**Background**
A rental firm hires cleaning machines to supermarkets, warehouses and stations. It needs an autonomous ride-on floor scrubber: a driver teaches a route once, and the machine then repeats it alone. Customers drive hard, hit racking and door posts, and return machines dirty. Depots have mechanics, hand tools and 24 V chargers.

**Goals**
- Scrub a path at least 580 mm wide with the firm's stock pads (330 mm discs), to within 75 mm of a wall on the right.
- Set the total pad load from 40 kg or less to 60 kg or more.
- Carry at least 90 L of clean water, feed 2 L/min until nearly empty, and take all of it back.
- Run 3 hours on a charge.
- Travel at 5.5 km/h or more, and scrub up 3% ramps with a 90 kg driver.
- Turn round in one move in a 2.0 m aisle.
- Change pads and remove the rear pick-up without tools. Anything that stands out and gets hit must be put right with hand tools.

**Constraints**
- 400 machines a year.
- Works cost up to EUR 15,000; tooling up to EUR 250,000 in all.
- Must pass a 1.0 m doorway and fit a goods lift 1.9 m deep.
- At most 500 kg with batteries, without water or driver, for the van's tail lift.
- 24 V supply; main motors rated 2,200 W together.
- Wet indoor floors and detergent.
- Emergency stops within reach of the driver and of someone behind the machine. One fault must not defeat a stop. EN 60335-2-72 applies.

The designer's answer:

**1. What a hired machine has to bear**
It weighs 400 kg with batteries, plus a 90 kg driver and 110 kg of water: 600 kg. The batteries sit midway between the axles, so I put half of that, 2.9 kN, on the front wheel. At peak torque the drive pushes an obstacle with 140 N m / 0.125 m = 1.12 kN. A driver can stamp on a pedal with 900 N.

**2. Turning in a 2 m aisle**
One front wheel drives and steers 93° each way; two free wheels carry the rear. At 90° the machine turns about the middle of its rear axle. Its nose sweeps 1,244 mm and its tail at most 537 mm, 1.78 m together.
- Four wheels with car steering at 45° mean lock would turn 928 mm off centre. The bumper would run on a 1.58 m radius and the tail on at least 1.33 m, so a turn would need 2.9 m.
- Two driven rear wheels and a castor turn as tightly, but need a second wheel unit and controller, and give the driver no direct steering. Cost rules them out.

The bought wheel unit gives 53 N m, or 424 N at the tyre. The ramp takes 600 × 9.81 × 0.03 = 177 N; I allow 190 N for rolling and squeegee drag, and 50 N for the pads at a walking pace: 417 N in all. At 138 rpm it travels 6.5 km/h.

Turning the standing tyre takes about 2.9 kN × 0.6 × 28 mm = 49 N m. The steering motor gives 55 N m through a 48:12 chain. It can be driven back, so the same shaft serves the hand wheel: 49 / 4 / 0.1375 m = 89 N at the rim with the motor off, plus its gearbox's friction. Without the chain's ratio it would be 356 N.

**3. Two tanks that are also the body**
The recovery tank stands on the clean tank, behind the seat. End to end, another 110 L at 0.7 × 0.5 m would add 0.31 m and miss the lift. Both are polyethylene and form the outside. A separate 1.5 mm steel shell of 3 m² would add 35 kg and more pieces.

The fan can pull 0.15 bar, so the recovery tank has a 9 mm wall and ribs in its front and floor; the clean tank has 6 mm. Water reaches the pads by gravity through a 12 mm valve, which saves a pump.

**4. Scrubbing up to the wall**
Two 330 mm pads stand 320 mm apart across the travel and 88 mm along it. Their tracks overlap by 10 mm and make 650 mm. Side by side with the same 2 mm gap, they would leave a 2 mm strip dirty.

Deck and squeegee sit 45 mm to the right. A blue acetal roller leads the deck's corner, 63 mm outside the pad's track. The rear squeegee, 860 mm over its end rollers, swings 10° and tucks in behind that roller.

**5. Pad load without a load cell**
Parallel arms keep the deck level. Its actuator ends in a slotted plunger: it lifts by the slot's end, and run further out it presses through a 78 N/mm spring. The lift's geometry passes on a third of the strut's force, 26 N at the pads per millimetre. So 14 mm adds 37 kg to the deck's own 35 kg. The slot lets the deck rise over humps.

- Lifting an estimated 44 kg needs 430 N / 0.33 = 1.3 kN; the actuator gives 2 kN.
- At 72 kg each pad needs 353 N × 0.35 × 0.116 m = 14.3 N m; each motor gives 15.

The squeegee uses the same hanger, arms and actuator. On the floor it rests on castors.

**6. Letting go when it hits racking**
A push on the deck roller would twist the lift, so a drag link beside the right rail takes 1.12 × 350 / 214.5 = 1.8 kN to the frame. Above an estimated 2 to 3.5 kN the roller's bracket slips round one bolt, and a key and a spanner reset it. Until then the link may have to take 3.5 × 350 / 214.5 = 5.7 kN; whether its M10 bolts bear that has to be worked out. The squeegee hangs by two hand knobs in slots open to the rear, so it pulls out when it snags. The pad drivers come off with a spring clip, and the pads pull off them by hand.

The rear wheels' guards stand out too. Welded on, a bent one would have to be cut off the frame, so two M8 screws hold each to its side rail, and a hex key reaches them through holes in the guard's face.

**7. Three hours, and a stop that one fault mustn't defeat**
At an estimated average of 55 A, three hours take 165 Ah. With 80% usable that asks for 206 Ah. Two 12 V, 210 Ah lead batteries fall short: rated over 5 or 20 hours, they give an estimated 10 to 25% less in three, so 126 to 151 Ah is usable. The mass limit leaves room for their 120 kg, and lithium would cost more.

Each stop button has two contacts, in the two channels of a safety relay. The relay drops the contactor, disables the three drive controllers and opens the brake's lead.

**8. Cables and hoses**
Battery leads are 25 mm². The loom runs under the seat, through rubber grommets in the cross members and up the steel column, with slack loops at the steered wheel, deck and recovery tank. The suction hose stretches as the squeegee drops.

**Making, at 400 a year**
- Seven hollow mouldings: rotational moulding in polyethylene. Injection moulds for the tanks and covers would break the tooling budget. The process asks for even walls, 1 to 2° of draft on cores, and 3 mm of play round steel, shimmed at the screws.
- Louvre, lidar hood and two wing caps: small injection moulds, ABS.
- Frame, column, brackets and panels: mostly laser-cut and bent mild steel in six gauges, coated or zinc-plated. The squeegee beam is stainless, the deck plate aluminium, and the pedals' arms are S355MC.
- Pins, posts and the king pin: turned bar.
- Blades, buffers and gaskets: steel-rule dies.
- Bought: wheel unit, motors, actuators, batteries, controllers, sensors, seat, hinges, hoses.

**Assembly and service**
1. Weld and coat the frame; fit horn, rear wheels and wheel guards.
2. Hang the deck with its drag link, then the squeegee's lift.
3. Lower the clean tank on; bolt the wheel unit in from below.
4. Add column, steering, column housing, pedals, computer, panels and cowl.
5. Fit floor, battery tray, seat housing, controllers and batteries.
6. Hinge on recovery tank, cover and seat.
7. Add bumper, pads and squeegee.

With the chain opened and the wheel unit's leads unplugged, four M10 bolts release the wheel unit, king pin and bearings as one. The seat tips forward off the batteries, and the recovery tank tips back.

**Check against the brief**
The model that follows still has the batteries that fall short, and only one brake. I release it only once both are put right as said below.
- Path: met, 650 mm. Wall: met, 63 mm, once the wall has pushed the squeegee aside.
- Pad load: upper end met by calculation, 72 kg, though the brush motors have little torque to spare there, which is to be tested; the 35 kg lower end is to be weighed.
- Water: estimated 105 L clean and 107 L recovered; flow estimated at 3.6 L/min full, falling to 2.3 at the low switch. To be tested.
- Three hours: missed by calculation, 2.3 to 2.7 hours and that only near 55 A, which holds for the lightest pad load on a level floor; to be tested. With all motors at full load the batteries last under an hour and a half. They must give at least 206 Ah over three hours, and more if the machine averages over 55 A in the test: lithium at a higher price and with chargers to match, or larger lead ones, whose bay and weight on the ramp have to be worked out.
- Speed: met, 6.5 km/h. Ramp: to be tested; it takes an estimated 417 N of the rated 424.
- Aisle: met, 1.78 m. Doorway: met, 880 mm with the squeegee swung fully right. Lift: met, 1,691 mm.
- Mass: met, 400 kg. Supply: met, 24 V and 850 + 3 × 450 = 2,200 W.
- Tool-free pads and squeegee: met. Repair with hand tools: met for the wheel guards, which stand out and are bolted to the side rails, as the bumper is; resetting the roller's bracket is to be tested. Not shown for the squeegee, which forms the tail: a blow from behind reaches its post, which is welded to the axle, and the post's strength must be calculated before release.
- Stops: missed, as one fault can defeat them. The wheel unit has the only brake, so if that fails, a stop cuts the drives but the machine rolls on. A second brake isn't in the model yet and has to be added. The stop circuit and EN 60335-2-72: to be tested.
- Wet floors and detergent: not shown; coatings, seals and the open steering chain are to be tested in both.
- Cost and tooling: not costed; pieces and moulds must be priced before release. Rotational moulding, gravity feed, the shared lift and, if they stay, lead batteries serve them.

Two weak spots. The recovery tank's sides may draw in by 15 mm when the suction is blocked; this stays open until they get ribs, as front and floor have, or a thicker wall. And under a stamp the accelerator's arm is estimated at 219 MPa, close to mild steel's 235, and the brake's, whose pad ends its travel 91 mm behind the shaft, at 280; a bent arm could jam its pedal down. Both pedals' arms are therefore cut from S355MC, which takes their tight bends and yields at 355 MPa, 1.27 times the higher stress. Tank and arms need a test.

design.py (build123d, millimetres) builds the pieces and their assembly, and ends with product, the parts list, where each made piece names the folder of its shop programs. Its other words: bodies: what moves as one, the first standing still; joins: how the copies of a body hold; joints: a tree, each at 0 in the pose drawn; stops: copies that meet at the end of a range; loops: pins that close a linkage; couples: gears, screws, belts and cables; rolls: how it runs on the floor; springs: their two ends; cables: drawn only; order: each copy with the way it comes from, and how far; show: about six seconds of the product at work; along: threaded on before the wire is fixed; carries: the load of its use; yearly: how many are made in a year; spec: the ratings, loads, sizes and flows of such a product; drives: what moves each axis; tools: tool points with their payload. Part 1 of 8:

FILE: design.py
"""Autonomous ride-on floor scrubber, 24 V. It looks along -y, its left side is +x, the rear axle is at y = 0."""

from functools import cache
from math import acos, asin, atan2, cos, degrees, hypot, pi, radians, sin, sqrt, tan
from typing import NamedTuple

from build123d import *
from build123d.topology.three_d import BRepBuilderAPI_MakeSolid, TopoDS


# ---------------------------------------------------------------- sizes: stock and standards
HEAVY, STOUT, THICK, PLATE, SHEET, PANEL = 9.53, 7.94, 6.35, 4.76, 3.04, 1.9  # sheet gauges
BEND_R = {HEAVY: 13, STOUT: 10, THICK: 8, PLATE: 6, SHEET: 4, PANEL: 2.5}
PITCH = {3: 0.5, 4: 0.7, 5: 0.8, 6: 1, 8: 1.25, 10: 1.5, 12: 1.75, 16: 1.5, 20: 1.5, 22: 1.5}
CLEARANCE = {3: 3.4, 4: 4.5, 5: 5.5, 6: 6.6, 8: 9, 10: 11, 12: 13}
INSERT_D = {4: 6.5, 5: 7.5, 6: 9, 8: 11}  # outside of the brass inserts, which have 2 d of thread
INSERT_BODY_D, INSERT_FLOOR = {4: 12, 5: 14, 6: 16, 8: 19}, 2.5  # the closed polyethylene bodies round them
INSERT_HEAD = {4: 2, 5: 2.5, 6: 2.5, 8: 3}  # depth of a body's conical head, and of its countersink
NUTS = {5: (8, 4.7), 6: (10, 5.2)}  # ISO 4032: flats, height
LOCK_NUTS = {8: (13, 6.8, 9.2), 10: (16, 8.4, 11.4)}  # ISO 7040: flats, thread, height
CLINCH_NUTS = {5: (6.4, 8.7, 2), 6: (8.7, 11, 4)}  # hole, body, height
SOCKET, BUTTON, BOLT, PAN = "ISO4762", "ISO7380", "ISO4017", "ISO7045"
HEADS = {SOCKET: {4: (7, 4), 5: (8.5, 5), 6: (10, 6), 8: (13, 8), 10: (16, 10)}, BUTTON: {4: (7.6, 2.2), 5: (9.5, 2.75), 6: (10.5, 3.3), 8: (14, 4.4), 10: (17.5, 5.5)},
         BOLT: {10: (16, 6.4), 12: (18, 7.5)}, PAN: {3: (5.6, 2.4)}}
LEAD_IN, TIGHT = 0.8, 0.06  # chamfers; how much a bush is larger than its hole
ARM_PLAY, SWING_PLAY = 0.16, 0.18  # of the acetal bushes' bores over their nominal size, before they are pressed in
SEAL_T, SEAL_GAP = 2, 1.4  # foam gaskets under the wings' plates: as cut, as squeezed
STOP_SEAL_T, STOP_SEAL_GAP = 5, 3  # the same under the rear stop's plate, where it takes up the cover's crown

# ---------------------------------------------------------------- sizes: mouldings
TANK_WALL, RECOVERY_WALL, COVER_WALL = 6, 9, 5  # at the fan's 0.15 bar the recovery tank's wall bears 13 MPa at most
TANK_EDGE, RECOVERY_EDGE, COVER_EDGE, ROOT = 8, 11, 7, 5  # outside edges and inside corners of the mouldings
RIM_CHAMFER = 5.5  # round the rooms that hide the steel
POOL, COVER_POOL, SEAM_POOL = 2, 1.6, 1.7  # powder pools in the hollow of an edge, and leaves a flat this wide: in the body, its covers, its side recess
BEVEL = 26  # slope of the walls of shallow recesses
DRAFT, THROAT_DRAFT = 2, 1  # of the cores that the polyethylene shrinks onto; of the open channels round the steel column
MOULD_PLAY = 3  # between a moulded face and the steel that it goes round

WAIST, WAIST_Y, WAIST_Z = 350, -330, 420  # greatest half width of the body, and where it lies
BOW_PLAN, BOW_SIDE = 5400, 2600  # radii of the sides, seen from above and from the front
# The recess that sweeps up each side and ends in a teardrop. Its outline lies on the plane that touches the side at SWEEP_AT; its floor is a sphere, which runs out in a crease.
SWEEP_AT, SWEEP = (-200, 610), [(-294, -590), (-234, -9, 670), (511, 189, 107), (361, 374, 107), (-800, 45), (-800, -590)]
SWEEP_FLOOR, SWEEP_FLOOR_R, SWEEP_SLOPE = (-4252, -637, 685), 4600, 32  # behind a steeper bank the wall would not come out even
LEDGE_DEPTH, LEDGE_SHIFT, SEAM_CHAMFER = 6, (-5, 8), 3.5  # above the clean tank its lower edge falls in two steps
BADGE, BADGE_WALL = (104, 846), [(37, -19), (50, -11), (80, 8)]  # the round seat in the teardrop: radius, height over the side
PLAQUE, PLAQUE_SIZE, PLAQUE_DEPTH = (108, 664), (190, 68), 2
BACK = [(0, 254), (440, 314, None), (720, 334, None), (1020, 327, None), (1400, 263)]  # z, y of the rear face
BACK_CORNER = 65
NOSE = [(400, -955), (142, -1109, 40)]  # slanted front face of the clean tank
NOSE_CORNER = 75

DECK_Z, SHELF_Z, BELLY_Z = 466, 440, 185  # clean tank: footwell, seat of the recovery tank, underside
SPLIT_Y, WALL_Y = -112, -686  # seam between seat housing and recovery tank; front wall of the seat housing
WELL_X, WELL_TOP, WELL_BACK = 254, 405, -222  # room for frame, wheel and deck under the clean tank
TRAY_X, TRAY_FACE, COLUMN_X = 205, -645, 96  # outside of the battery tray and of the steel column
BAY_X, BAY_FRONT, BAY_BACK = TRAY_X + MOULD_PLAY, TRAY_FACE - MOULD_PLAY, -243  # battery bay
THROAT_X, THROAT_END = COLUMN_X + MOULD_PLAY, -1008  # least half width of the room inside the column
OFFSET = -45  # deck and squeegee stand to the right of the middle
ARCH_R, ARCH_X = 146, 280
FILLER, FILLER_TILT = (-308, -12, 410), 22
RIM_Z, LID_Z, BROW_Y = 1016, 1024, -50  # rim of the recovery tank, underside of its cover, their front face
RECOVERY_SIDE = [(SPLIT_Y + 2, DECK_Z + 2, 17), (SPLIT_Y + 44, SHELF_Z, 30), (450, SHELF_Z), (450, RIM_Z), (BROW_Y, RIM_Z), (BROW_Y, 952, 30), (SPLIT_Y + 2, 898, 30)]
TANK_RIBS, TANK_RIB_Z, TANK_RIB = (-180, -60, 60, 180), 670, (96, 340, 47, 18)  # they stiffen the front wall of the recovery tank against the vacuum
FLOOR_RIBS = [(-180, 70, 224), (-60, 103, 290), (60, 103, 290), (180, 103, 290)]  # the same in its floor: x, y, length; the water runs off them to the drain
SEAT_Z = 806
ARM_X = 238
FLAP = [(-740, 752, 10), (-655, 752, None), (-560, 798, None), (-462, 800, 16), (-462, 960, 10), (-740, 960, 10)]
HOSE_DEPTH, HOSE_WAY = 34, 62
WAY_RISE, WAY_Y = 30, 302  # the recovery tank's mould opens to the rear and up, and the hoses' recesses rise with it from this y
DRAIN_LEFT, DRAIN_RIGHT = (178, 790), (-180, 945)  # x and top of the recesses for the drain hoses
DRAIN_Y, DRAIN_NOTCH = 222, (188, 378)  # the drain in the recovery tank's floor; front and floor of the notch in the clean tank that it hangs in
SUCTION_PORT, SUCTION_BEND, SUCTION_TURN = (102, 895), 300, 48  # x, z of the hose's elbow; radius and angle of its way
PORT_DISH = (108, 108, 54, 12)  # the round head of that way

LEAN = 20  # of the hand wheel's shaft and of the console
CONSOLE = (-1062, 1207)  # y, z of the console's front edge
WING_ROOT, WING_X, WING_SWEEP, WING_LEAN, WING_EDGE = 138, 314, 18, 10, 18  # each wing's front is folded back along a crease, which leans outward
COLUMN_FRONT = [(-1127, 940), (-1119, 1118, 130), (-1030, 1262)]  # y, z
COLUMN_BACK = [(-975, 400), (-973, 600, None), (-942, 800, None), (-872, 1010, 120), (-760, 1160)]
THROAT_BACK = [(-1013, 400), (-1013, 600, None), (-972, 810, None), (-866, 1085, None), (-835, 1300)]
COLUMN_SIDE = [(139, 400), (138, 640, None), (158, 1040, 62), (WING_X, 1072, 58), (WING_X, 1300)]  # x, z
COWL_TOP = 1003
COWL_SEAM = [(-1113, 540, 800), (-1094, 700, 600), (-1040, 850, None), (-955, COWL_TOP, 32)]
# cowl: z, half width at the seam, y of the front
COWL_ROWS = [(170, 187, -1227), (260, 171, -1229), (350, 154, -1229), (470, 140, -1229), (620, 136, -1222), (760, 139, -1205), (900, 146, -1180), (1020, 153, -1150)]
COWL_FOOT, COWL_CROWN, COWL_CORNER = 190, 16, 30
COWL_GROOVE = [(250, -3), (259, 6), (267, 6), (276, -3)]  # over the foot band: z, depth
COWL_NOTCH, NOTCH_HALF, NOTCH_DEEP = [(-1124, COWL_TOP), (-1204, COWL_TOP - 80)], 100, 24  # the flat under the sensor panel: y, z
COWL_VENTS, COWL_VENT_D = [(-1129, 545), (-1108, 711), (-1054, 858)], 6  # y, z of the small holes along its seam
COWL_ROOM = [(-1190, 100), (-1190, 560, None), (-1144, 900, None), (-1090, 962, 80), (-1088, 1100)]

COWL_TAPER = 0.06
SIDE_SCREWS = [(158, -1003, 972), (143, -1013, 742), (134, -1142, 618)]
FOOT_SCREW = (85, -1227, 226)
SCREW_DISH = (42, 42, 21, 4)
PEDAL_SLOT = (-1082, -1030, 474, 606)
TOE_ROOM, TOE_DISH, TOE_SLOPE = (-139, -965, 500), (220, 376, 56, 12), 50  # the step round the pedals, in the column's right side
WHEEL_R = 127
BROW_LEAN = 4  # of the cover's front face
FAN_Y, FAN_ROOM, FAN_TOP = 120, 78, 1164  # the vacuum motor's room: its radius at the top
TROUGH = (232, 35, 44)  # leads the wet exhaust out to both sides, over the fan plate: half length, half width, depth
CROWN = [(-90, 1180, 1242, 205, 160), (60, 1172, 1242, 205, 160), (160, 1158, 1232, 188, 143), (270, 1132, 1204, 160, 115), (360, 1100, 1165, 135, 92)]  # y; shoulder, top; foot and brim of the hump
# recesses in the seat housing's front wall: x, z, width, height, corner, depth
VENTS = [(-224, 762, 118), (-226, 724, 92), (-228, 686, 62), (-229, 500, 122)]
INLET, PLUG, GAUGE, WALL_SCREWS = (-188, 586), (96, 715), (268, 606), (82, 632)
WALL_DISHES = [*((x, z, w, 25, 12, 4) for x, z, w in VENTS), (*INLET, 96, 132, 47, 9), (*PLUG, 62, 82, 18, 5), (*GAUGE, 44, 170, 21, 4),
               *((side * WALL_SCREWS[0], WALL_SCREWS[1], 56, 56, 28, 9) for side in (1, -1))]


# ---------------------------------------------------------------- drawing aids
WAY = {"X": Vector(1, 0, 0), "Y": Vector(0, 1, 0), "Z": Vector(0, 0, 1)}
LEFT, RIGHT, AHEAD, ASTERN, UP, DOWN = (1, 0, 0), (-1, 0, 0), (0, -1, 0), (0, 1, 0), (0, 0, 1), (0, 0, -1)
SIDES = (1, -1)


def outline(corners, inset=0):
    """A face from corners (u, v) or (u, v, radius), drawn in by inset. A radius of None is as large as its two sides allow; a negative one is a chamfer."""
    spots = [Vector(c[0], c[1]) for c in corners]
    sense = 1 if sum(a.cross(b).Z for a, b in zip(spots, spots[1:] + spots[:1])) > 0 else -1
    runs = []
    for k, (corner, at) in enumerate(zip(corners, spots)):
        before, after = at - spots[k - 1], spots[(k + 1) % len(spots)] - at
        a, b = before.normalized(), after.normalized()
        turn = atan2(a.cross(b).Z, a.dot(b))
        half = tan(abs(turn) / 2)
        radius = corner[2] if len(corner) > 2 else 0
        if radius is None:
            radius = min(before.length, after.length) / 2 / half
        at += Vector(-a.Y - b.Y, a.X + b.X) * (sense * inset / (1 + a.dot(b)))
        if radius < 0:
            runs += [(end, None, end) for end in (at + a * radius, at - b * radius)]
            continue
        radius = max(radius - inset * (1 if turn * sense > 0 else -1), 0) if radius else 0
        crown = at + (b - a).normalized() * radius * (hypot(1, half) - 1) if radius else None
        runs.append((at - a * radius * half, crown, at + b * radius * half))
    edges = []
    for (start, crown, end), (following, _, _) in zip(runs, runs[1:] + runs[:1]):
        if crown is not None:
            edges.append(Edge.make_three_point_arc(start, crown, end))
        if (following - end).length > 1e-6:
            edges.append(Edge.make_line(end, following))
    return Face(Wire(edges))


def oblong(u0, u1, v0, v1, radius=0):
    return [(u0, v0, radius), (u1, v0, radius), (u1, v1, radius), (u0, v1, radius)]


def both_sides(half):
    """The corners of a symmetric outline from those at u > 0."""
    return [*half, *((-c[0], *c[1:]) for c in reversed(half) if c[0])]


def across(axis, at):
    """The sketch plane across an axis. Across X it shows (y, z), across Y (x, z), across Z (x, y)."""
    return {"X": Plane.YZ.offset(at), "Y": Plane.XZ.offset(-at), "Z": Plane.XY.offset(at)}[axis]


def sketch(axis, at, corners):
    """An outline on the plane across an axis, facing along that axis."""
    face = across(axis, at) * outline(corners)
    return face if face.normal_at().dot(WAY[axis]) > 0 else -face


def prism(corners, axis, start, end, inset=0):
    """An outline drawn out along an axis."""
    return Solid.extrude(across(axis, start) * outline(corners, inset), WAY[axis] * (end - start))


def block(x0, x1, y0, y1, z0, z1, radius=0, axis="Z"):
    u, v, w = {"X": ((y0, y1), (z0, z1), (x0, x1)), "Y": ((x0, x1), (z0, z1), (y0, y1)), "Z": ((x0, x1), (y0, y1), (z0, z1))}[axis]
    return prism(oblong(*u, *v, radius), axis, *w)


def rod(d, axis, start, end, at=(0, 0)):
    """A cylinder along an axis, at (u, v) of the plane across it."""
    return Solid.extrude(across(axis, start) * Pos(*at) * Face(Wire.make_circle(d / 2)), WAY[axis] * (end - start))


def section(profile):
    """Corners (radius, z) of half a section, to be revolved about Z."""
    return Plane.XZ * outline(profile)


def spun(profile):
    return Solid.revolve(section(profile), 360, Axis.Z)


def polar(radius, angle, centre=(0, 0)):
    return centre[0] + radius * cos(radians(angle)), centre[1] + radius * sin(radians(angle))


def hexagon(flats):
    return [polar(flats / sqrt(3), 60 * k) for k in range(6)]


def strip(path, thickness):
    """The corners of a sheet's section, the sheet lying left of the path. A corner's radius is the inside one; without it, the brake's."""
    spots, near, far = [Vector(c[0], c[1]) for c in path], [], []
    for k, (corner, at) in enumerate(zip(path, spots)):
        a = (at - spots[k - 1] if k else spots[1] - at).normalized()
        b = (spots[k + 1] - at).normalized() if k < len(path) - 1 else a
        other, radii = at + Vector(-a.Y - b.Y, a.X + b.X) * (thickness / (1 + a.dot(b))), (0, 0)
        if 0 < k < len(path) - 1:
            inside = corner[2] if len(corner) > 2 else BEND_R[thickness]
            radii = (inside + thickness, inside) if a.cross(b).Z > 0 else (inside, inside + thickness)
        near.append((at.X, at.Y, radii[0]))
        far.append((other.X, other.Y, radii[1]))
    return near + far[::-1]


def course(path):
    """A path of straights and arcs as a wire."""
    ends = [Vector(c[0], c[1]) for c in (path[-1], path[0])]
    return Wire([e for e in outline(path).edges() if (e @ 0.5 - (ends[0] + ends[1]) / 2).length > 1e-3])


def seat(at, way):
    """A place whose Z points the given way, out of the work."""
    way = Vector(way).normalized()
    level = WAY["X"] if abs(way.X) < 0.9 else WAY["Y"]
    return Location(Plane(at, level - way * way.dot(level), way))


def seat_on(corners, x, start, way):
    """The place where a ray in the side view meets an outline."""
    ray, face = Axis((*start, 0), (*way, 0)), outline(corners)
    spot, edge = min(((p, e) for e in face.edges() for p in e.find_intersection_points(ray)), key=lambda hit: (hit[0] - ray.position).length)
    along = edge.tangent_at(spot)
    normal = Vector(along.Y, -along.X)
    normal *= -1 if normal.dot(ray.direction) > 0 else 1
    return seat((x, spot.X, spot.Y), (0, normal.X, normal.Y))


def seats_along(path, thickness, shares, z):
    """Places on an upright strip, facing to the right of its path."""
    wire = course(strip(path, thickness)[:len(path)])
    sense = 1 if (wire @ 0 - Vector(*path[0][:2])).length < 1e-3 else -1
    steps = [s if sense > 0 else 1 - s for s in shares]
    return [seat(wire @ s + (0, 0, z), (wire % s).cross(WAY["Z"]) * sense) for s in steps]


def lifted(places, by):
    return [place * Pos(0, 0, by) for place in places]


def behind(places, grip):
    """The places on the far side of what is clamped, facing away from it."""
    return [place * seat((0, 0, -grip), DOWN) for place in places]


def mirrored(places):
    """The same places on the other side of the machine."""
    planes = [Plane(place) for place in places]
    return [seat((-p.origin.X, p.origin.Y, p.origin.Z), (-p.z_dir.X, p.z_dir.Y, p.z_dir.Z)) for p in planes]


def both_wings(places):
    return [*places, *mirrored(places)]


class Screws(NamedTuple):
    """Like screws, and the places that their heads bear on."""
    kind: str
    d: float
    length: float
    places: list

    def on(self, frames):
        return self._replace(places=[frame * place for frame in frames for place in self.places])


def drill(places, d, depth, above=1):
    """Holes in the piece that is being built."""
    with Locations(*lifted(places, above)):
        Cylinder(d / 2, depth + above, align=(Align.CENTER, Align.CENTER, Align.MAX), mode=Mode.SUBTRACT)


def clearance(screws, depth=None):
    drill(screws.places, CLEARANCE[screws.d], depth or screws.length)


def tapped(screws, beyond=4):
    """The threads that these screws go into."""
    drill(screws.places, screws.d, screws.length + beyond)


def blind_thread(d, depth, at, way=-1):
    """Corners of the section of a tapped hole in the end of a turned piece, from the drill's point to the mouth."""
    core, end = (d - PITCH[d]) / 2, depth + 2 * PITCH[d]
    return [(0, at + way * (end + core * tan(radians(31)))), (core, at + way * end), (core, at + way * depth), (d / 2, at + way * depth), (d / 2, at)]


def between(rows, at):
    """The values of a table at a place between its rows, on a curve that never overshoots them."""
    k = max(0, min(len(rows) - 2, sum(r[0] <= at for r in rows) - 1))
    step = rows[k + 1][0] - rows[k][0]
    t, values = (at - rows[k][0]) / step, []
    for i in range(1, len(rows[0])):
        rates = [(b[i] - a[i]) / (b[0] - a[0]) for a, b in zip(rows, rows[1:])]
        slopes = [rates[0], *(2 * p * q / (p + q) if p * q > 0 else 0 for p, q in zip(rates, rates[1:])), rates[-1]]
        values.append((1 - t) ** 2 * ((1 + 2 * t) * rows[k][i] + t * step * slopes[k]) + t * t * ((3 - 2 * t) * rows[k + 1][i] + (t - 1) * step * slopes[k + 1]))
    return values


def creases(shape, least=33):
    """The edges at which a shape's faces meet at more than an angle."""
    sides = {}
    for face in shape.faces():
        for edge in face.edges():
            sides.setdefault(edge, []).append(face)
    return [e for e, f in sides.items() if len(f) == 2 and f[0].normal_at(e @ 0.5).get_angle(f[1].normal_at(e @ 0.5)) > least]


def ease(edges, radius, inset, pool=COVER_POOL):
    """Rounds outside edges of the moulding that is being built on its skin, or chamfers them in the hollow behind it."""
    if inset:
        chamfer(edges, pool)
    else:
        fillet(edges, radius)


def blunt(edges, inset):
    """Chamfers the rims of a moulding's hidden rooms."""
    chamfer(ShapeList(edges).sort_by(SortBy.LENGTH, reverse=True), RIM_CHAMFER - inset * (2 - sqrt(2)))


def pocket(corners, axis, start, end, inset, root=ROOT):
    """The tool for a pocket with rounded corners at both ends, grown by the wall for the hollow behind it."""
    tool = prism(corners, axis, start - inset, end + inset, -inset)
    return tool.fillet(root + inset, creases(tool))


def core(corners, low, high, inset, root=ROOT):
    """The tool for a pocket in a moulding's underside: it has this anticlockwise outline at the top, and widens downward by the draft."""
    foot = outline(corners, -inset - (high + inset - low) * tan(radians(DRAFT)))
    tool = Solid.extrude_taper(Pos(0, 0, low) * foot, (0, 0, high + inset - low), DRAFT)
    return tool.fillet(root + inset, tool.edges().group_by(Axis.Z)[-1]) if root else tool


def throat(corners, root_y, mouth, inset, root):
    """The tool for the room round the steel column, from its side view. Its sides open by their draft toward the mouth, 1 at the rear and -1 at the front."""
    plan = both_sides([(THROAT_X + reach * tan(radians(THROAT_DRAFT)), root_y + mouth * reach) for reach in (-200, 600)])
    tool = prism(corners, "X", -200, 200, -inset).intersect(prism(plan, "Z", 0, 1500, -inset)).solid()
    return tool.fillet(root + inset, creases(tool))


def dish(width, height, radius, depth, inset, slope=BEVEL, above=8):
    """The tool for a shallow recess with sloping walls in a face at z = 0, grown by the wall for the hollow behind it."""
    wires = []
    for z in (-depth - inset, above):
        grow = (z + inset / cos(radians(slope))) / tan(radians(slope))
        r = max(radius + grow, 0.5)
        wires.append(Pos(0, 0, z) * (Wire.make_circle(r) if width == height == 2 * radius else
                                    outline(oblong(-width / 2 - grow, width / 2 + grow, -height / 2 - grow, height / 2 + grow, r)).outer_wire()))
    return Solid.make_loft(wires, ruled=True)


# ---------------------------------------------------------------- mouldings: each shape gives its skin, or with inset the hollow inside it
def half_width(y, z):
    return WAIST - BOW_PLAN + sqrt((BOW_PLAN - BOW_SIDE + sqrt(BOW_SIDE ** 2 - (z - WAIST_Z) ** 2)) ** 2 - (y - WAIST_Y) ** 2)


def on_side(side, y, z):
    """The plane that touches the body's side there."""
    normal = Vector(2 * side, half_width(y - 1, z) - half_width(y + 1, z), half_width(y, z - 1) - half_width(y, z + 1))
    return Plane((side * half_width(y, z), y, z), Vector(0, side, 0).cross(normal).cross(normal) * -1, normal)


@cache
def hull(inset):
    """The bowed sides that all mouldings of the body share."""
    bow = [polar(BOW_SIDE - inset, angle, (BOW_PLAN - BOW_SIDE, WAIST_Z)) for angle in (-8, 0, 20)]
    with BuildPart() as flank:
        with BuildSketch(Plane.XZ.rotated((0, 0, -12))):
            with BuildLine():
                ThreePointArc(*bow)
                Polyline(bow[0], *((BOW_PLAN - 3 * WAIST, z) for _, z in bow[::2]), bow[2])
            make_face()
        revolve(revolution_arc=22)
    left = Pos(WAIST - BOW_PLAN, WAIST_Y, 0) * flank.part
    return left & left.mirror(Plane.YZ)


def sweep_recess(inset, seams, hem=None):
    """The tool for the recess in the left side, chamfered at a moulding's seams, which face inward, and along the clean tank's hem."""
    slope, side, edge, beyond = radians(SWEEP_SLOPE), on_side(1, *SWEEP_AT), SEAM_POOL if inset else SEAM_CHAMFER, 2
    bank = Solid.make_loft([Pos(0, 0, z) * outline(SWEEP, -z / tan(slope) - inset / sin(slope)).outer_wire() for z in (-64 - inset, 5)], ruled=True)
    badge = Solid.make_loft([Pos(0, 0, z - inset) * Wire.make_circle(r + inset * tan(slope / 2)) for r, z in BADGE_WALL])
    reach = [(-200, BELLY_Z), (-200, 600), (-1200, 600), *hem] if hem else oblong(-1100, 300, 100, 1100)
    floor = (Pos(SWEEP_FLOOR) * Rot(0, 0, 170) * Solid.make_sphere(SWEEP_FLOOR_R - inset) & prism(reach, "X", 150, 400, inset - beyond)).solid()
    if hem:
        tool = side * bank - floor.chamfer(beyond + edge, None, floor.faces().filter_by(GeomType.SPHERE).edges())
    else:
        tool = side * bank - (floor - on_side(1, *BADGE) * badge) - (hull(LEDGE_DEPTH + inset) - side * Pos(LEDGE_SHIFT) * bank)
    chamfers = []
    for seam in map(Plane, seams):
        slant = seam.z_dir + Vector(1, 0, 0)
        chamfers.append(Solid.extrude(Pos(slant * beyond) * tool.intersect(seam.offset(inset + edge)).face(), -slant * (edge + 2 * beyond)))
    return tool + chamfers


def back_profile():
    return [*((y, z, *r) for z, y, *r in BACK), (-1400, BACK[-1][0]), (-1400, BACK[0][0])]


def on_back(x, z, depth=0):
    """The place on the rear face at a height, or that deep under it."""
    return seat_on(back_profile(), x, (500, z), (-1, 0)) * Pos(0, 0, -depth)


def ahead_of_back(inset):
    return prism(back_profile(), "X", -500, 500, inset)


def rear_corners(shape, beyond=150):
    return [e for e in creases(shape) if (e @ 0.5).Y > 200 and abs((e @ 0.5).X) > beyond and abs((e % 0.5).Z) > 0.8]


def hose_way(corners, inset, rise=0):
    """The tool for a recess in the rear face, whose floor follows that face. Its outline is seen along its rise."""
    tool = (Pos(0, WAY_Y, 0) * Rot(rise, 0, 0) * prism(corners, "Y", -150, 700, -inset) & block(-400, 400, 150, 450, 0, 1300)).cut(ahead_of_back(HOSE_DEPTH + inset)).solid()
    return tool.fillet(12 + inset, [e for e in creases(tool) if (e @ 0.5).Y < 400 and (e @ 0).Y < 400 and (e @ 1).Y < 400])


def upright_way(x, low, high, rise=0):
    return oblong(x - HOSE_WAY / 2, x + HOSE_WAY / 2, low, high * cos(radians(rise)), HOSE_WAY / 2)


def suction_way():
    """The recess of the suction hose: up from the squeegee, then round to the left, to the elbow."""
    half, shortened = HOSE_WAY / 2, cos(radians(WAY_RISE))
    x, z, bend, a = SUCTION_PORT[0], SUCTION_PORT[1] * shortened, SUCTION_BEND * shortened, atan2(tan(radians(SUCTION_TURN)), shortened)
    knee, nx, nz = z - (x - OFFSET) / tan(a), cos(a), -sin(a)
    end = (x + half * sin(a), z + half * cos(a))
    return [(OFFSET + half, 260, half), (OFFSET + half, knee - half * tan(a / 2), bend - half), (end[0] + half * nx, end[1] + half * nz, half),
            (end[0] - half * nx, end[1] - half * nz, half), (OFFSET - half, knee + half * tan(a / 2), bend + half), (OFFSET - half, 260, half)]


def filler_place():
    return Pos(*FILLER) * Rot(0, -FILLER_TILT, 0)


def nose_plan():
    return both_sides([(400, 500), *NOSE])


def well_room(inset):
    """The tool for the room under the clean tank. Over the nose plate, two lobes of the tank hang into it."""
    well = core(both_sides([(130, -1058, 50), (WELL_X, -985, 50), (WELL_X, WELL_BACK, 20)]), 100, WELL_TOP, inset, 0)
    (lane_right, lane_left), bend, r = LOOM_LANE, KING_Y + KING_ROOM, LOBE_CORNER
    right = [(-400, -1200, r), (-KING_ROOM, -1200, r), (-KING_ROOM, bend, KING_ROOM), (lane_right, bend, r), (lane_right, LOBE_BACK, r), (-400, LOBE_BACK, r)]
    lobes = [core(plan, -DECK_Z, -LOBE_Z, -inset, LOBE_EDGE).mirror(Plane.XY) for plan in (right, oblong(lane_left, 400, -1200, LOBE_BACK, r))]
    tool = well.cut(*lobes).solid()
    return tool.fillet(8 + inset, [e for e in creases(tool) if (e @ 0.5).Z > BELLY_Z])


@cache
def clean_tank_shape(inset):
    profile = [(400, BELLY_Z), (400, SHELF_Z), (SPLIT_Y + 30, SHELF_Z, 20), (SPLIT_Y - 8, DECK_Z, 30), (-1200, DECK_Z), (-1200, 252), (-820, 228, 2000)]
    right_hem, left_hem = [(-640, 217, None), (-480, 199, None), (-280, BELLY_Z, 600)], [(-705, 220, 150), (-620, 245, 200), (-470, 246, 2500), (-325, 240, 50), (-252, BELLY_Z, 30)]
    tunnel = [(-60, 100, 20), (-60, 398, 40), (190, 398, 40), (222, 290, 30), (420, 290, 20), (420, 100, 20)]  # over the squeegee's arms; it notches the rear face wider than the hose needs
    sweep_room = [(OFFSET + x, y) for x, y in both_sides([(46, -100), (126, 460)])]
    tunnel = prism(tunnel, "X", -300, 300, -inset).intersect(prism(sweep_room, "Z", 50, 450, -inset)).solid()
    with BuildPart() as slab:
        add(prism(profile + right_hem, "X", -520, 0, inset))
        add(prism(profile + left_hem, "X", 0, 520, inset))
        arch = pocket(oblong(-ARCH_R, ARCH_R, WHEEL_R - ARCH_R, WHEEL_R + ARCH_R, ARCH_R), "X", ARCH_X, 600, inset, 8)
        add([arch, arch.mirror(Plane.YZ)], mode=Mode.SUBTRACT)
        add(filler_place() * pocket(oblong(-400, 52, -52, 52, 52), "Z", 0, 300, inset), mode=Mode.SUBTRACT)
        fillet([e for e in creases(slab.part) if abs((e @ 0.5).Y) < 150 and abs((e @ 0.5).X) < 450], 15 - inset)
    with BuildPart() as tank:
        add(hull(inset))
        add(prism(nose_plan(), "Z", 172, 500, inset), mode=Mode.INTERSECT)
        add(ahead_of_back(inset), mode=Mode.INTERSECT)
        fillet(rear_corners(tank.part), BACK_CORNER - inset)
        fillet([e for e in creases(tank.part) if (e @ 0.5).Y < -900 and abs((e @ 0.5).X) > 200 and abs((e % 0.5).Z) > 0.8], NOSE_CORNER - inset)
        add([hose_way(upright_way(x, 120, 600), inset) for x in (DRAIN_LEFT[0], OFFSET)], mode=Mode.SUBTRACT)
        fillet([e for e in rear_corners(tank.part, 0) if e.length > 100], 16 - inset)
        add(slab.part, mode=Mode.INTERSECT)
        add(core(oblong(-BAY_X, BAY_X, BAY_FRONT, BAY_BACK, 14), -500, -WELL_TOP, inset, 0).mirror(Plane.XY), mode=Mode.SUBTRACT)
        add(core(oblong(DRAIN_RIGHT[0] - HOSE_WAY / 2, DRAIN_RIGHT[0] + HOSE_WAY / 2, DRAIN_NOTCH[0], 420, 22), -480, -DRAIN_NOTCH[1], inset, 12).mirror(Plane.XY), mode=Mode.SUBTRACT)
        add(core(oblong(-THROAT_X, THROAT_X, -1200, THROAT_END, 14), 100, DECK_Z + 1, inset, 0), mode=Mode.SUBTRACT)
        add(well_room(inset), mode=Mode.SUBTRACT)
        add(tunnel.fillet(14 + inset, creases(tunnel)), mode=Mode.SUBTRACT)
        ease(creases(tank.part), TANK_EDGE, inset, POOL)
        left, right = (sweep_recess(inset, [seat((0, 0, DECK_Z), DOWN)], profile[-2:] + hem) for hem in (left_hem, right_hem))
        add([left, right.mirror(Plane.YZ)], mode=Mode.SUBTRACT)
    return tank.part


def seat_housing_profile():
    return [(WALL_Y, DECK_Z), (SPLIT_Y - 2, DECK_Z), (SPLIT_Y - 2, 906), (-270, 902, None), (-380, 882, None), (-560, 872, None), (WALL_Y, 836, 34)]


def front_wall(x, z):
    return Plane((x, WALL_Y, z), (1, 0, 0), (0, -1, 0))


@cache
def seat_housing_shape(inset):
    with BuildPart() as housing:
        add(hull(inset))
        add(prism(seat_housing_profile(), "X", -500, 500, inset), mode=Mode.INTERSECT)
        add(prism(oblong(-ARM_X, ARM_X, SEAT_Z, 1000, ROOT), "Y", -800, 0, -inset), mode=Mode.SUBTRACT)
        add(prism(oblong(-BAY_X, BAY_X, BAY_FRONT, 0, 14), "Z", 400, 1000, -inset), mode=Mode.SUBTRACT)
        add(pocket(FLAP, "X", ARM_X - 6, 500, inset), mode=Mode.SUBTRACT)
        ease(creases(housing.part), COVER_EDGE, inset, POOL)
        recess = sweep_recess(inset, [seat((0, 0, DECK_Z), UP), seat((0, SPLIT_Y - 2, 0), AHEAD)])
        add([recess, recess.mirror(Plane.YZ)], mode=Mode.SUBTRACT)
        add([front_wall(x, z) * dish(w, h, r, depth, inset) for x, z, w, h, r, depth in WALL_DISHES], mode=Mode.SUBTRACT)
    return housing.part


@cache
def flap_shape(inset):
    with BuildPart() as flap:
        add(hull(inset))
        add(prism(seat_housing_profile(), "X", ARM_X - 3 + inset, 500, inset), mode=Mode.INTERSECT)
        add(prism(FLAP, "X", 0, 500, inset + 1.5), mode=Mode.INTERSECT)
        ease(creases(flap.part), COVER_EDGE, inset)
    return flap.part


@cache
def recovery_tank_shape(inset):
    with BuildPart() as slab:
        add(prism(RECOVERY_SIDE, "X", -520, 520, inset))
        add(pocket(oblong(-300, 42, 300, 628, 95), "X", -600, -268, inset, 40), mode=Mode.SUBTRACT)  # room over the filler cap
        fillet([e for e in creases(slab.part) if (e @ 0.5).Z < 700 and -500 < (e @ 0.5).X < -200 and (e @ 0.5).Y < 100], 13 - inset)
    with BuildPart() as tank:
        add(hull(inset))
        add(prism(oblong(-500, 500, -200, 500), "Z", 420, 1040), mode=Mode.INTERSECT)
        add(ahead_of_back(inset), mode=Mode.INTERSECT)
        fillet(rear_corners(tank.part), BACK_CORNER - inset)
        add([hose_way(way, inset, WAY_RISE) for way in (*(upright_way(x, 260, top, WAY_RISE) for x, top in (DRAIN_LEFT, DRAIN_RIGHT)), suction_way())], mode=Mode.SUBTRACT)
        fillet([e for e in creases(tank.part) if (e @ 0.5).Y > 250 and 450 < (e @ 0.5).Z < 1000], 14 - inset)
        add(slab.part, mode=Mode.INTERSECT)
        add(pocket(oblong(-140, 140, RIM_Z - 30, 1100, 16), "Y", 303, 450, inset), mode=Mode.SUBTRACT)  # room for the fingers under the cover
        ease(creases(tank.part), RECOVERY_EDGE, inset, POOL)
        recess = sweep_recess(inset, [seat((0, SPLIT_Y + 2, 0), ASTERN)])
        add([recess, recess.mirror(Plane.YZ)], mode=Mode.SUBTRACT)
        for side in SIDES:
            add(on_side(side, *PLAQUE) * dish(*PLAQUE_SIZE, 10, PLAQUE_DEPTH, inset), mode=Mode.SUBTRACT)
        add(on_back(*SUCTION_PORT) * dish(*PORT_DISH, inset), mode=Mode.SUBTRACT)
        add([seat((x, SPLIT_Y + 2, TANK_RIB_Z), AHEAD) * dish(*TANK_RIB, inset) for x in TANK_RIBS], mode=Mode.SUBTRACT)
        add([seat((x, y, SHELF_Z), DOWN) * dish(TANK_RIB[0], length, *TANK_RIB[2:], inset) for x, y, length in FLOOR_RIBS], mode=Mode.SUBTRACT)
    return tank.part


def brow():
    """The plane of the cover's front face: u across, v up along it."""
    return Plane((0, BROW_Y, LID_Z), (1, 0, 0), (0, -cos(radians(BROW_LEAN)), sin(radians(BROW_LEAN))))


@cache
def tank_cover_shape(inset):
    def crown(y):
        shoulder, top, foot, brim = between(CROWN, y)
        drop = inset * (hypot(1, (between(CROWN, y + 1)[1] + between(CROWN, y + 1)[0] - top - shoulder) / 2) - 1)
        return Pos(0, 0, -drop) * across("Y", y) * outline(both_sides([(400, 950), (400, shoulder - 14), (foot, shoulder, 14), (brim, top, 26)]), inset).outer_wire()

    with BuildPart() as cover:
        add(hull(inset))
        add(prism(oblong(-500, 500, BROW_Y - 30, 500), "Z", 1000, 1290), mode=Mode.INTERSECT)
        add(ahead_of_back(inset), mode=Mode.INTERSECT)
        fillet(rear_corners(cover.part), BACK_CORNER - inset)
        add(brow() * block(-500, 500, -100, 400, -600, -inset), mode=Mode.INTERSECT)
        fillet([e for e in creases(cover.part) if (e @ 0.5).Y < 0 and abs((e % 0.5).Z) > 0.8], 30 - inset)
        add(Solid.make_loft([crown(y) for y in range(-90, 361, 45)]), mode=Mode.INTERSECT)
        add(block(-500, 500, -200, 500, LID_Z + inset, 1400), mode=Mode.INTERSECT)
        fillet([e for e in creases(cover.part) if (e @ 0.5).Z > 1080], 16 - inset)
        add(core(oblong(-FAN_ROOM, FAN_ROOM, FAN_Y - FAN_ROOM, FAN_Y + FAN_ROOM, FAN_ROOM), 950, FAN_TOP, inset, 20), mode=Mode.SUBTRACT)
        add(core(oblong(-TROUGH[0], TROUGH[0], FAN_Y - TROUGH[1], FAN_Y + TROUGH[1], 22), 950, LID_Z + TROUGH[2], inset, 16), mode=Mode.SUBTRACT)
        ease(creases(cover.part), COVER_EDGE, inset)
    return cover.part


def console():
    """The plane of the console's top: u across, v along it toward the driver."""
    return Plane((0, *CONSOLE), (1, 0, 0), (0, sin(radians(LEAN)), cos(radians(LEAN))))


def column_front(inset):
    """All that lies behind the column's front."""
    kink_y, kink_z = COLUMN_FRONT[0]
    return prism([(kink_y, kink_z, 200), *COLUMN_FRONT[1:], (-600, COLUMN_FRONT[2][1]), (-600, 200), (kink_y - 130, 200)], "X", -600, 600, inset)


def wing_fold(side):
    """Turns the column's front about a wing's crease."""
    crease = Pos(side * WING_ROOT, *COLUMN_FRONT[1][:2]) * Rot(0, side * WING_LEAN, 0)
    return crease * Rot(0, 0, side * WING_SWEEP) * crease.inverse()


def behind_wing(side, inset):
    return wing_fold(side) * column_front(inset)


@cache
def column_blank(inset):
    """The column with its two wings, before its top, its front and its room are cut."""
    with BuildPart() as column:
        add(prism(both_sides(COLUMN_SIDE), "Y", -1300, -700, inset))
        add(prism([*COLUMN_BACK, (COLUMN_BACK[-1][0], 1240), (-1350, 1240), (-1350, COLUMN_BACK[0][1])], "X", -400, 400, inset), mode=Mode.INTERSECT)
        fillet([e for e in creases(column.part) if -1000 < (e @ 0.5).Y and abs((e @ 0.5).X) > 100 and 420 < (e @ 0.5).Z < 1050], 40 - inset)
        for side in SIDES:
            add(behind_wing(side, inset), mode=Mode.INTERSECT)
        fillet([e for e in creases(column.part) if (e @ 0.5).Y < -1040 and abs((e @ 0.5).X) > 130 and 420 < (e @ 0.5).Z < 1100], WING_EDGE - inset)
        add(column_front(inset), mode=Mode.INTERSECT)
    return column.part


def cowl_side():
    """What the cowl takes of the column, seen from the side."""
    return [(-1300, 100), (COWL_SEAM[0][0] + 4, 100), *COWL_SEAM, (-1300, COWL_TOP)]


@cache
def column_shape(inset):
    with BuildPart() as column:
        add(column_blank(inset))
        add(console() * block(0, 500, -400, 600, -900, -inset), mode=Mode.INTERSECT)
        add(block(-500, 500, -1300, -600, DECK_Z + inset, 1400), mode=Mode.INTERSECT)
        add(prism(cowl_side(), "X", -500, 500, -inset - 0.5), mode=Mode.SUBTRACT)
        ease([e for e in creases(column.part) if (e @ 0.5).X > 1], COVER_EDGE, inset)
        add(throat([*THROAT_BACK, (-1300, 1300), (-1300, 400)], THROAT_BACK[-1][0], -1, inset, 6), mode=Mode.SUBTRACT)
        blunt([e for e in creases(column.part, 50) if 1 < (e @ 0.5).X < 112], inset)
        mirror(about=Plane.YZ)
        add([side_screw(side, 1) * dish(*SCREW_DISH, inset) for side in SIDES] + [Plane(TOE_ROOM, ASTERN, RIGHT) * dish(*TOE_DISH, inset, TOE_SLOPE)], mode=Mode.SUBTRACT)
    return column.part


def side_screw(side, k):
    """The face under one of the three screws in each side of the column."""
    x, y, z = SIDE_SCREWS[k]
    return Plane((side * x, y, z), (0, 1, 0), (side, 0, 0))


def foot_screw(side):
    x, y, z = FOOT_SCREW
    return Plane((side * x, y, z), (1, 0, 0), (0, -1, 0))


def cowl_plan(z, inset):
    """The cowl's outline at a height."""
    (half, front), (half_above, front_above) = between(COWL_ROWS, z), between(COWL_ROWS, z + 1)
    half, front = half - inset * (hypot(1, half_above - half) - 1), front + inset * (hypot(1, front_above - front) - 1)
    side = lambda y: half + (y - COWL_SEAM[0][0]) * COWL_TAPER
    corners = both_sides([(side(-900), -900), (side(front + COWL_CROWN), front + COWL_CROWN, COWL_CORNER), (0, front - 7, 480)])
    return Pos(0, 0, z) * outline(corners, inset).outer_wire()


def cowl_groove(inset):
    """The tool for the groove over the foot band."""
    (low, _), *_, (high, _) = levels = [(z + way * inset * tan(radians(22.5)), depth + inset) for (z, depth), way in zip(COWL_GROOVE, (-1, -1, 1, 1))]
    return block(-300, 300, -1300, -1000, low, high) - Solid.make_loft([cowl_plan(z, depth) for z, depth in levels], ruled=True)


@cache
def cowl_shape(inset):
    profile = [(-1300, COWL_FOOT), (NOSE[-1][1] - 1, COWL_FOOT, 16), *COWL_SEAM, (-1300, COWL_TOP)]
    (y0, z0), (y1, z1) = COWL_NOTCH
    notch = seat((0, y0, z0), (0, z1 - z0, y0 - y1)) * Pos(0, 0, NOTCH_DEEP) * dish(2 * (NOTCH_HALF + NOTCH_DEEP), 400, NOTCH_DEEP + 4, NOTCH_DEEP, inset, 45)
    with BuildPart() as cowl:
        add(Solid.make_loft([cowl_plan(z, inset) for z in range(COWL_ROWS[0][0], COWL_ROWS[-1][0] + 1, 85)]))
        add(prism(profile, "X", 0, 500, inset + 0.5), mode=Mode.INTERSECT)
        ease([e for e in creases(cowl.part) if (e @ 0.5).X > 1], COVER_EDGE, inset)
        add(throat([*COWL_ROOM, (-800, 1100), (-800, 100)], COWL_ROOM[0][0], 1, inset, 6), mode=Mode.SUBTRACT)
        blunt([e for e in creases(cowl.part) if 1 < (e @ 0.5).X < 115 and (e @ 0.5).Y > COWL_ROOM[0][0] - 10 and ((e @ 0.5).Z < 900 or (e @ 0.5).Y > -1110)], inset)
        mirror(about=Plane.YZ)
        add([cowl_groove(inset), notch], mode=Mode.SUBTRACT)
        add([side_screw(side, k) * dish(*SCREW_DISH, inset) for side in SIDES for k in (0, 2)] + [foot_screw(side) * dish(*SCREW_DISH, inset) for side in SIDES], mode=Mode.SUBTRACT)
    return cowl.part


# ---------------------------------------------------------------- sizes: frame
RAIL_X = 250.5
RAIL_IN = RAIL_X - THICK
NOSE_Z = 335
NOSE_TOP = NOSE_Z + HEAVY
NOSE_Y = COWL_ROOM[0][0]
CROSS_Y, CROSS_LOW, CROSS_FLANGE = (-735, -280), 240, 120
CROSS_PLACES = [Pos(0, CROSS_Y[0], 0), Pos(0, CROSS_Y[1], 0) * Rot(0, 0, 180)]
CROSS_WAYS = [(side * x, z) for side in SIDES for x, z in ((100, 368), (165, 368), (150, 285))]  # holes for the loom
GROMMET_D = 30
RAIL = [(-960, CROSS_LOW, 8), (-960, NOSE_Z), (CROSS_Y[0], NOSE_Z), (CROSS_Y[0], 400, 6), (-232, 400, 12), (-232, BELLY_Z, 12), (230, BELLY_Z, 10), (230, 95, 20),
        (-282, 95, 12), (-352, CROSS_LOW, 30), (-800, CROSS_LOW, 15), (-800, 85, 15), (-878, 85, 15), (-878, CROSS_LOW, 15)]
AXLE, STUB_D = 50.8, 38.1
TANK_FOOT = (216, 130)
HOOP_D, HOOP_X, HOOP_Y, HOOP_LOW = 22.225, 228, (-962, -892), 85
CROSS_BOLTS = Screws(SOCKET, 8, 20, [seat((side * 232, 35, WELL_TOP - PLATE), DOWN) for side in SIDES])
FOOT_BOLTS = Screws(SOCKET, 8, 20, [seat((side * TANK_FOOT[0], TANK_FOOT[1], BELLY_Z - PLATE), DOWN) for side in SIDES])
TANK_BOLTS = CROSS_BOLTS._replace(places=CROSS_BOLTS.on(CROSS_PLACES).places + FOOT_BOLTS.places)

# ---------------------------------------------------------------- sizes: rear wheels, their guards, bumper
TYRE_IN, TYRE_WIDTH = 290, 72
HUB_IN, HUB_LENGTH = 296, 56
BORE_6205, OUTER_6205, WIDTH_6205 = 25, 52, 15
WHEEL_PLACES = [seat((side * HUB_IN, 0, WHEEL_R), (side, 0, 0)) for side in SIDES]
END_WASHER_D, END_THREAD = 42, 24
BRISTLE_T, BRISTLE_Z, BRISTLE_TOP, BRISTLE_SCREW_Z, BRISTLE_CRIMP = 6, 8, 72, 61, 7
GUARD_X, GUARD_Y, GUARD_LENGTH, GUARD_Z = TYRE_IN + TYRE_WIDTH, -225, 174, (50, 178)
GUARD_PLACES = [Pos(0, GUARD_Y, 0) * Rot(0, 0, 90 - 90 * side) for side in SIDES]
GUARD_BRISTLES = [(GUARD_X + BRISTLE_T, side * GUARD_LENGTH / 2) for side in (-1, 1)]
GUARD_SCREWS = Screws(BUTTON, 5, 12, [seat((GUARD_X + BRISTLE_T, 70 * k, BRISTLE_SCREW_Z), LEFT) for k in (-1, 0, 1)])
# These hold the guard's flange on the rail. They pass through holes in its face, so that a bent guard comes off from the side
GUARD_FOOT, GUARD_KEY_D = 105, 16
GUARD_BOLTS = Screws(SOCKET, 8, 16, [seat((RAIL_X + PLATE, 55 * side, 140), LEFT) for side in SIDES])
BUMPER_T, BUMPER_R, BUMPER_Y, BUMPER_TAILS, BUMPER_Z = THICK, 312, -862, (-788, -720), (50, 125)
BUMPER_EAR = (-860, -805, 220)


def bumper_path(radius, thickness):
    front = BUMPER_Y - radius
    return [(-radius, BUMPER_TAILS[0]), (-radius, front, radius - thickness), (radius, front, radius - thickness), (radius, BUMPER_TAILS[1])]


BUMPER_BOLTS = Screws(BOLT, 10, 25, [seat((side * BUMPER_R, -835, z), (side, 0, 0)) for side in SIDES for z in (196, 105)])
BUMPER_SCREWS = Screws(BUTTON, 5, 12, seats_along(bumper_path(BUMPER_R + BRISTLE_T, BRISTLE_T), BRISTLE_T, [0.03 + 0.94 * k / 9 for k in range(10)], BRISTLE_SCREW_Z))
BOSS_D, BOSS_LENGTH = 25.4, BUMPER_R - BUMPER_T - RAIL_X
LIDAR, LIDAR_BODY, LIDAR_HEAD, LIDAR_HIGH = 60, 48, 50, 86  # as SICK TiM
LIDAR_HOLES = [(u * 24, v * 24) for u in SIDES for v in SIDES]
LIDAR_Y, LIDAR_Z, LIDAR_NOTCH = -1198, 98, 6.5  # the lower lidar stands in a notch of the bumper: half its angle
LIDAR_CUP_R, LIDAR_CUP_Z = 46, (84, 148)
LOWER_LIDAR = Pos(0, LIDAR_Y, LIDAR_Z)
LOWER_LIDAR_FEET = [(side * 18, -12) for side in SIDES]
LIDAR_SCREWS = Screws(SOCKET, 4, 10, [LOWER_LIDAR * seat((x, y, -SHEET), DOWN) for x, y in LOWER_LIDAR_FEET])

# ---------------------------------------------------------------- sizes: steered wheel and steering
KING_Y, DRIVE_R, DRIVE_WIDTH, UNIT_TOP = -928, 125, 80, 280
KING = Pos(0, KING_Y, 0)
DRUM_D, MOTOR_AT, MOTOR_D = 203, (-42, 139), 112
BORE_32007, OUTER_32007, WIDTH_32007 = 35, 62, 18
KING_BEARINGS = (320, 360)
KING_SHOULDER, KING_SEAL_T, KING_CAP_HIGH = 45, 7, 16  # shaft seal DIN 3760 45 x 62 x 7
KING_HOUSING_Z = (KING_BEARINGS[0] - KING_SEAL_T - 2, KING_BEARINGS[1] + WIDTH_32007 + KING_SEAL_T)
KING_FLANGE, KING_FLANGE_T, KING_PILOT = 100, 12, 50
HOUSING_D, HOUSING_FLANGE = 76, 125
# Wheel unit, king pin and housing hang on the king plate. With the chain opened, four bolts from below let them drop out of the finished machine as one.
KING_PLATE, KING_PLATE_Z = (140, 68), NOSE_Z - HEAVY
KING_BOLTS = Screws(SOCKET, 10, 20, [seat((u * 122, v * 45, KING_PLATE_Z), DOWN) for u in SIDES for v in SIDES])
UNIT_BOLTS = Screws(SOCKET, 10, 30, [Pos(*polar(40, 60 * k), UNIT_TOP + THICK + KING_FLANGE_T) for k in range(6)])
HOUSING_BOLTS = Screws(SOCKET, 8, 20, [Pos(*polar(52, 60 * k + 30), NOSE_Z) for k in range(6)])
CHAIN_PITCH, CHAIN_ROLLER, CHAIN_LINKS, TEETH = 12.7, 8.51, 54, (48, 12)  # ISO 606 08B-1
CHAIN_Z = UNIT_TOP + THICK / 2
CHAIN_SET = 2.5  # the column slides so far each way on its bolts, to tension the chain

STEER, STOP_R, STOP_LENGTH = 93, 76, 28  # the controller's limit; the welded stops stand two degrees beyond it
STOP_SCREW = Screws(SOCKET, 10, 20, [Pos(0, STOP_R, UNIT_TOP + THICK)])
STEERING_STOPS = [KING * Rot(0, 0, -side * (STEER + 2)) * Pos(side * HEADS[SOCKET][10][0] / 2, STOP_R, 0) * Rot(0, 0, 90 - 90 * side) for side in SIDES]
SHAFT_Y, SHAFT_D, JOINT_Z, SHAFT_FOOT = -1060, 19.05, 679, 277
JOINT_REACH, JOINT_PIN, SHAFT_GAP = 44, 33, 22  # universal joint: from its centre to its end, its pin, the shaft's end
UPRIGHT = Pos(0, SHAFT_Y, 0)
LEANING = Pos(0, SHAFT_Y, JOINT_Z) * Rot(-LEAN, 0, 0)
SPROCKET_PIN, MOTOR_SHELF, MOTOR_PIN, TOP_SHELF, HAND_PIN, HAND_WHEEL = 298, 130, 113, 451, 543, 582
HAND_WHEEL_D, RIM_D = 305, 30
GEARBOX_HIGH, ENCODER_HIGH, ROTOR_COLLAR = 65, 24, 10
PIN_D, PIN_LENGTH = 6, 36
COLUMN_IN = COLUMN_X - PLATE
COLUMN_Z = NOSE_TOP + HEAVY
SHELF_Z_LOW = 607
SHELF_PLACES = [UPRIGHT * Pos(0, 0, SHELF_Z_LOW), LEANING * Pos(0, 0, MOTOR_SHELF), LEANING * Pos(0, 0, TOP_SHELF)]
BEARING_PLACES = [UPRIGHT * Pos(0, 0, COLUMN_Z), SHELF_PLACES[0], SHELF_PLACES[2]]
FLANGE_T, COLLAR_D, COLLAR_TOP, SET_SCREW_Z = 11, 31, 25, 21
BEARING_BOLTS = Screws(SOCKET, 8, 20, [Pos(side * 35.5, 0, FLANGE_T) for side in SIDES])
STEER_MOTOR = SHELF_PLACES[1]
STEER_MOTOR_SCREWS = Screws(SOCKET, 6, 20, [seat((u * 24, v * 19, -HEAVY), DOWN) for u in SIDES for v in SIDES])
ENCODER_SCREWS = Screws(SOCKET, 4, 10, [Pos(side * 33, 0, GEARBOX_HIGH + 3) for side in SIDES])
COLUMN_BOLTS = Screws(SOCKET, 10, 20, [Pos(side * 72, y, COLUMN_Z) for side in SIDES for y in (-1140, -1040)])
LIDAR_WAY, LIDAR_WAY_D = (36, -1128), 18
COMPUTER_Y, BAR_X, BAR_WIDE = -1109, 80, 20
COMPUTER_BARS, MODEM_BAR = (455, 695), 765
COMPUTER_Z = sum(COMPUTER_BARS) / 2
PEDAL_Y, PEDALS = -1056, [547, 492]  # height of the accelerator's shaft and of the brake's
PEDAL_ARMS, PEDAL_BAR = [(-232, 100, 24, HEAVY), (-179, 72, 100, STOUT)], 30  # x of each cranked arm, how far behind and above its shaft the pad lies, its gauge; height of the flat bar
PEDAL_PAD, PEDAL_CROWN = (48, 52), 70  # width and angle of a pad; the radius that it is rolled to
PEDAL_SENSOR, PEDAL_SENSOR_D, PEDAL_TRAVEL = 45, 38, 12
PEDAL_PLACES = [seat((-COLUMN_IN, PEDAL_Y, z), LEFT) for z in PEDALS]
PEDAL_SCREWS = Screws(SOCKET, 5, 10, [Pos(u * 23, v * 13, 5.5) for u in SIDES for v in SIDES])
PEDAL_PIN, PEDAL_END = PEDAL_SENSOR + 7, PEDAL_SENSOR + 17
PEDAL_BLOCK, PEDAL_BLOCK_Z, PEDAL_BUSH_D, PEDAL_STOP_R = 38.1, (476, 588), 22.225, 27.5  # the head of a bolt over each shaft is its stop
PEDAL_BEARING, PEDAL_FORK_X = Pos(-COLUMN_X - PEDAL_BLOCK / 2, PEDAL_Y, 0), -COLUMN_X - PEDAL_BLOCK - 1
PEDAL_BUSHES = [seat((-PEDAL_BLOCK / 2, 0, z), RIGHT) for z in PEDALS]
PEDAL_BOLTS = Screws(SOCKET, 8, 45, [Pos(0, 0, PEDAL_STOP_R) * bush for bush in PEDAL_BUSHES])

# ---------------------------------------------------------------- sizes: the lift that deck and squeegee share
LIFT_IN, LIFT_ARM, LIFT_RISE, LIFT_TOP, LIFT_BACK = 35, 230, 70, 155, 42
LIFT_OUT = LIFT_IN + PLATE
ARM_X_OUT, ARM_LOW, ARM_HIGH = 33, 22, 14
LINK_PIN_D, BUSH_D, BUSH_FLANGE = 12, 14, 1.5
EAR_PIN, EAR_BACK, END_PLAY = 35, 29, 0.8
EYE_WIDE, EAR_NOTCH = 22, (14, 38)  # the plunger passes the notch: half its width, its depth under the upper pin
ACTUATOR_TUBE, ROD_D, ROD_LENGTH, ROD_STUD = 145, 20, 95, 24
# The actuator's rod carries a slotted plunger. It lifts by the end of the slot; run further out, it lets the tool float on the floor.
PLUNGER_D, PLUNGER_LENGTH, PLUNGER_PIN, FLOAT = 22.225, 97, 83, 20
SLIDE_EYE_D, SLIDE_EYE_LENGTH, SLIDE_EYE_BORE = 30, 26, 22.5
SPRING_WIRE, SPRING_D, SPRING_COILS, SPRING_FREE = 6, 38, 5, 71  # 78 N/mm, which is 8.5 N/mm at the pads
SPRING_FITTED = PLUNGER_PIN - SLIDE_EYE_LENGTH / 2
HANGER_BOLTS_Z = (85, 135)
EAR_BOLTS = Screws(BUTTON, 8, 25, [Pos(side * 51, y, 0) for side in SIDES for y in (-6, 24)])


class Lift(NamedTuple):
    """Two parallel arms and the strut across them: the hanger's lower pin, and the top of the plate that they carry."""
    y: float
    z: float
    plate: float

    def hanger(self):
        return Pos(OFFSET, self.y, self.z)

    def tip(self, lift=0):
        rise = self.plate + EAR_PIN + lift - self.z
        return sqrt(LIFT_ARM ** 2 - rise ** 2), rise

    def ears(self):
        return Pos(OFFSET, self.y + self.tip()[0], self.plate)

    def arms(self):
        return [self.hanger() * Pos(0, 0, z) * Rot(degrees(asin(self.tip()[1] / LIFT_ARM)), 0, 0) for z in (0, LIFT_RISE)]

    def length(self, lift=0):
        """Of the strut, from pin to pin."""
        reach, rise = self.tip(lift)
        return hypot(reach, rise + LIFT_RISE - LIFT_TOP)

    def actuator(self):
        reach, rise = self.tip()
        return self.hanger() * Pos(0, 0, LIFT_TOP) * Rot(degrees(atan2(rise + LIFT_RISE - LIFT_TOP, reach)), 0, 0)

    def strut(self, back):
        """The place on the strut so far short of the ears' pin, its Z toward that pin."""
        return self.actuator() * Pos(0, self.length() - back, 0) * Rot(-90, 0, 0)

    def pins(self):
        """Three in the hanger, two in the ears."""
        spots = [self.hanger() * Pos(0, 0, z) for z in (0, LIFT_RISE, LIFT_TOP)] + [self.ears() * Pos(0, 0, EAR_PIN + z) for z in (0, LIFT_RISE)]
        return [spot.position for spot in spots]


# ---------------------------------------------------------------- sizes: scrub deck
DECK_TOP, DECK_RAISED = 150, 50
DECK_OVERRUN = 18  # of the actuator, once the pads are on the floor: it loads the spring, and follows worn pads
DECK_LIFT = Lift(CROSS_Y[0] + PLATE + LIFT_BACK, 175, DECK_TOP + PLATE)
DECK_HANGER_BOLTS = Screws(SOCKET, 8, 20, [DECK_LIFT.hanger() * seat((0, PLATE - LIFT_BACK, z), ASTERN) for z in HANGER_BOLTS_Z])
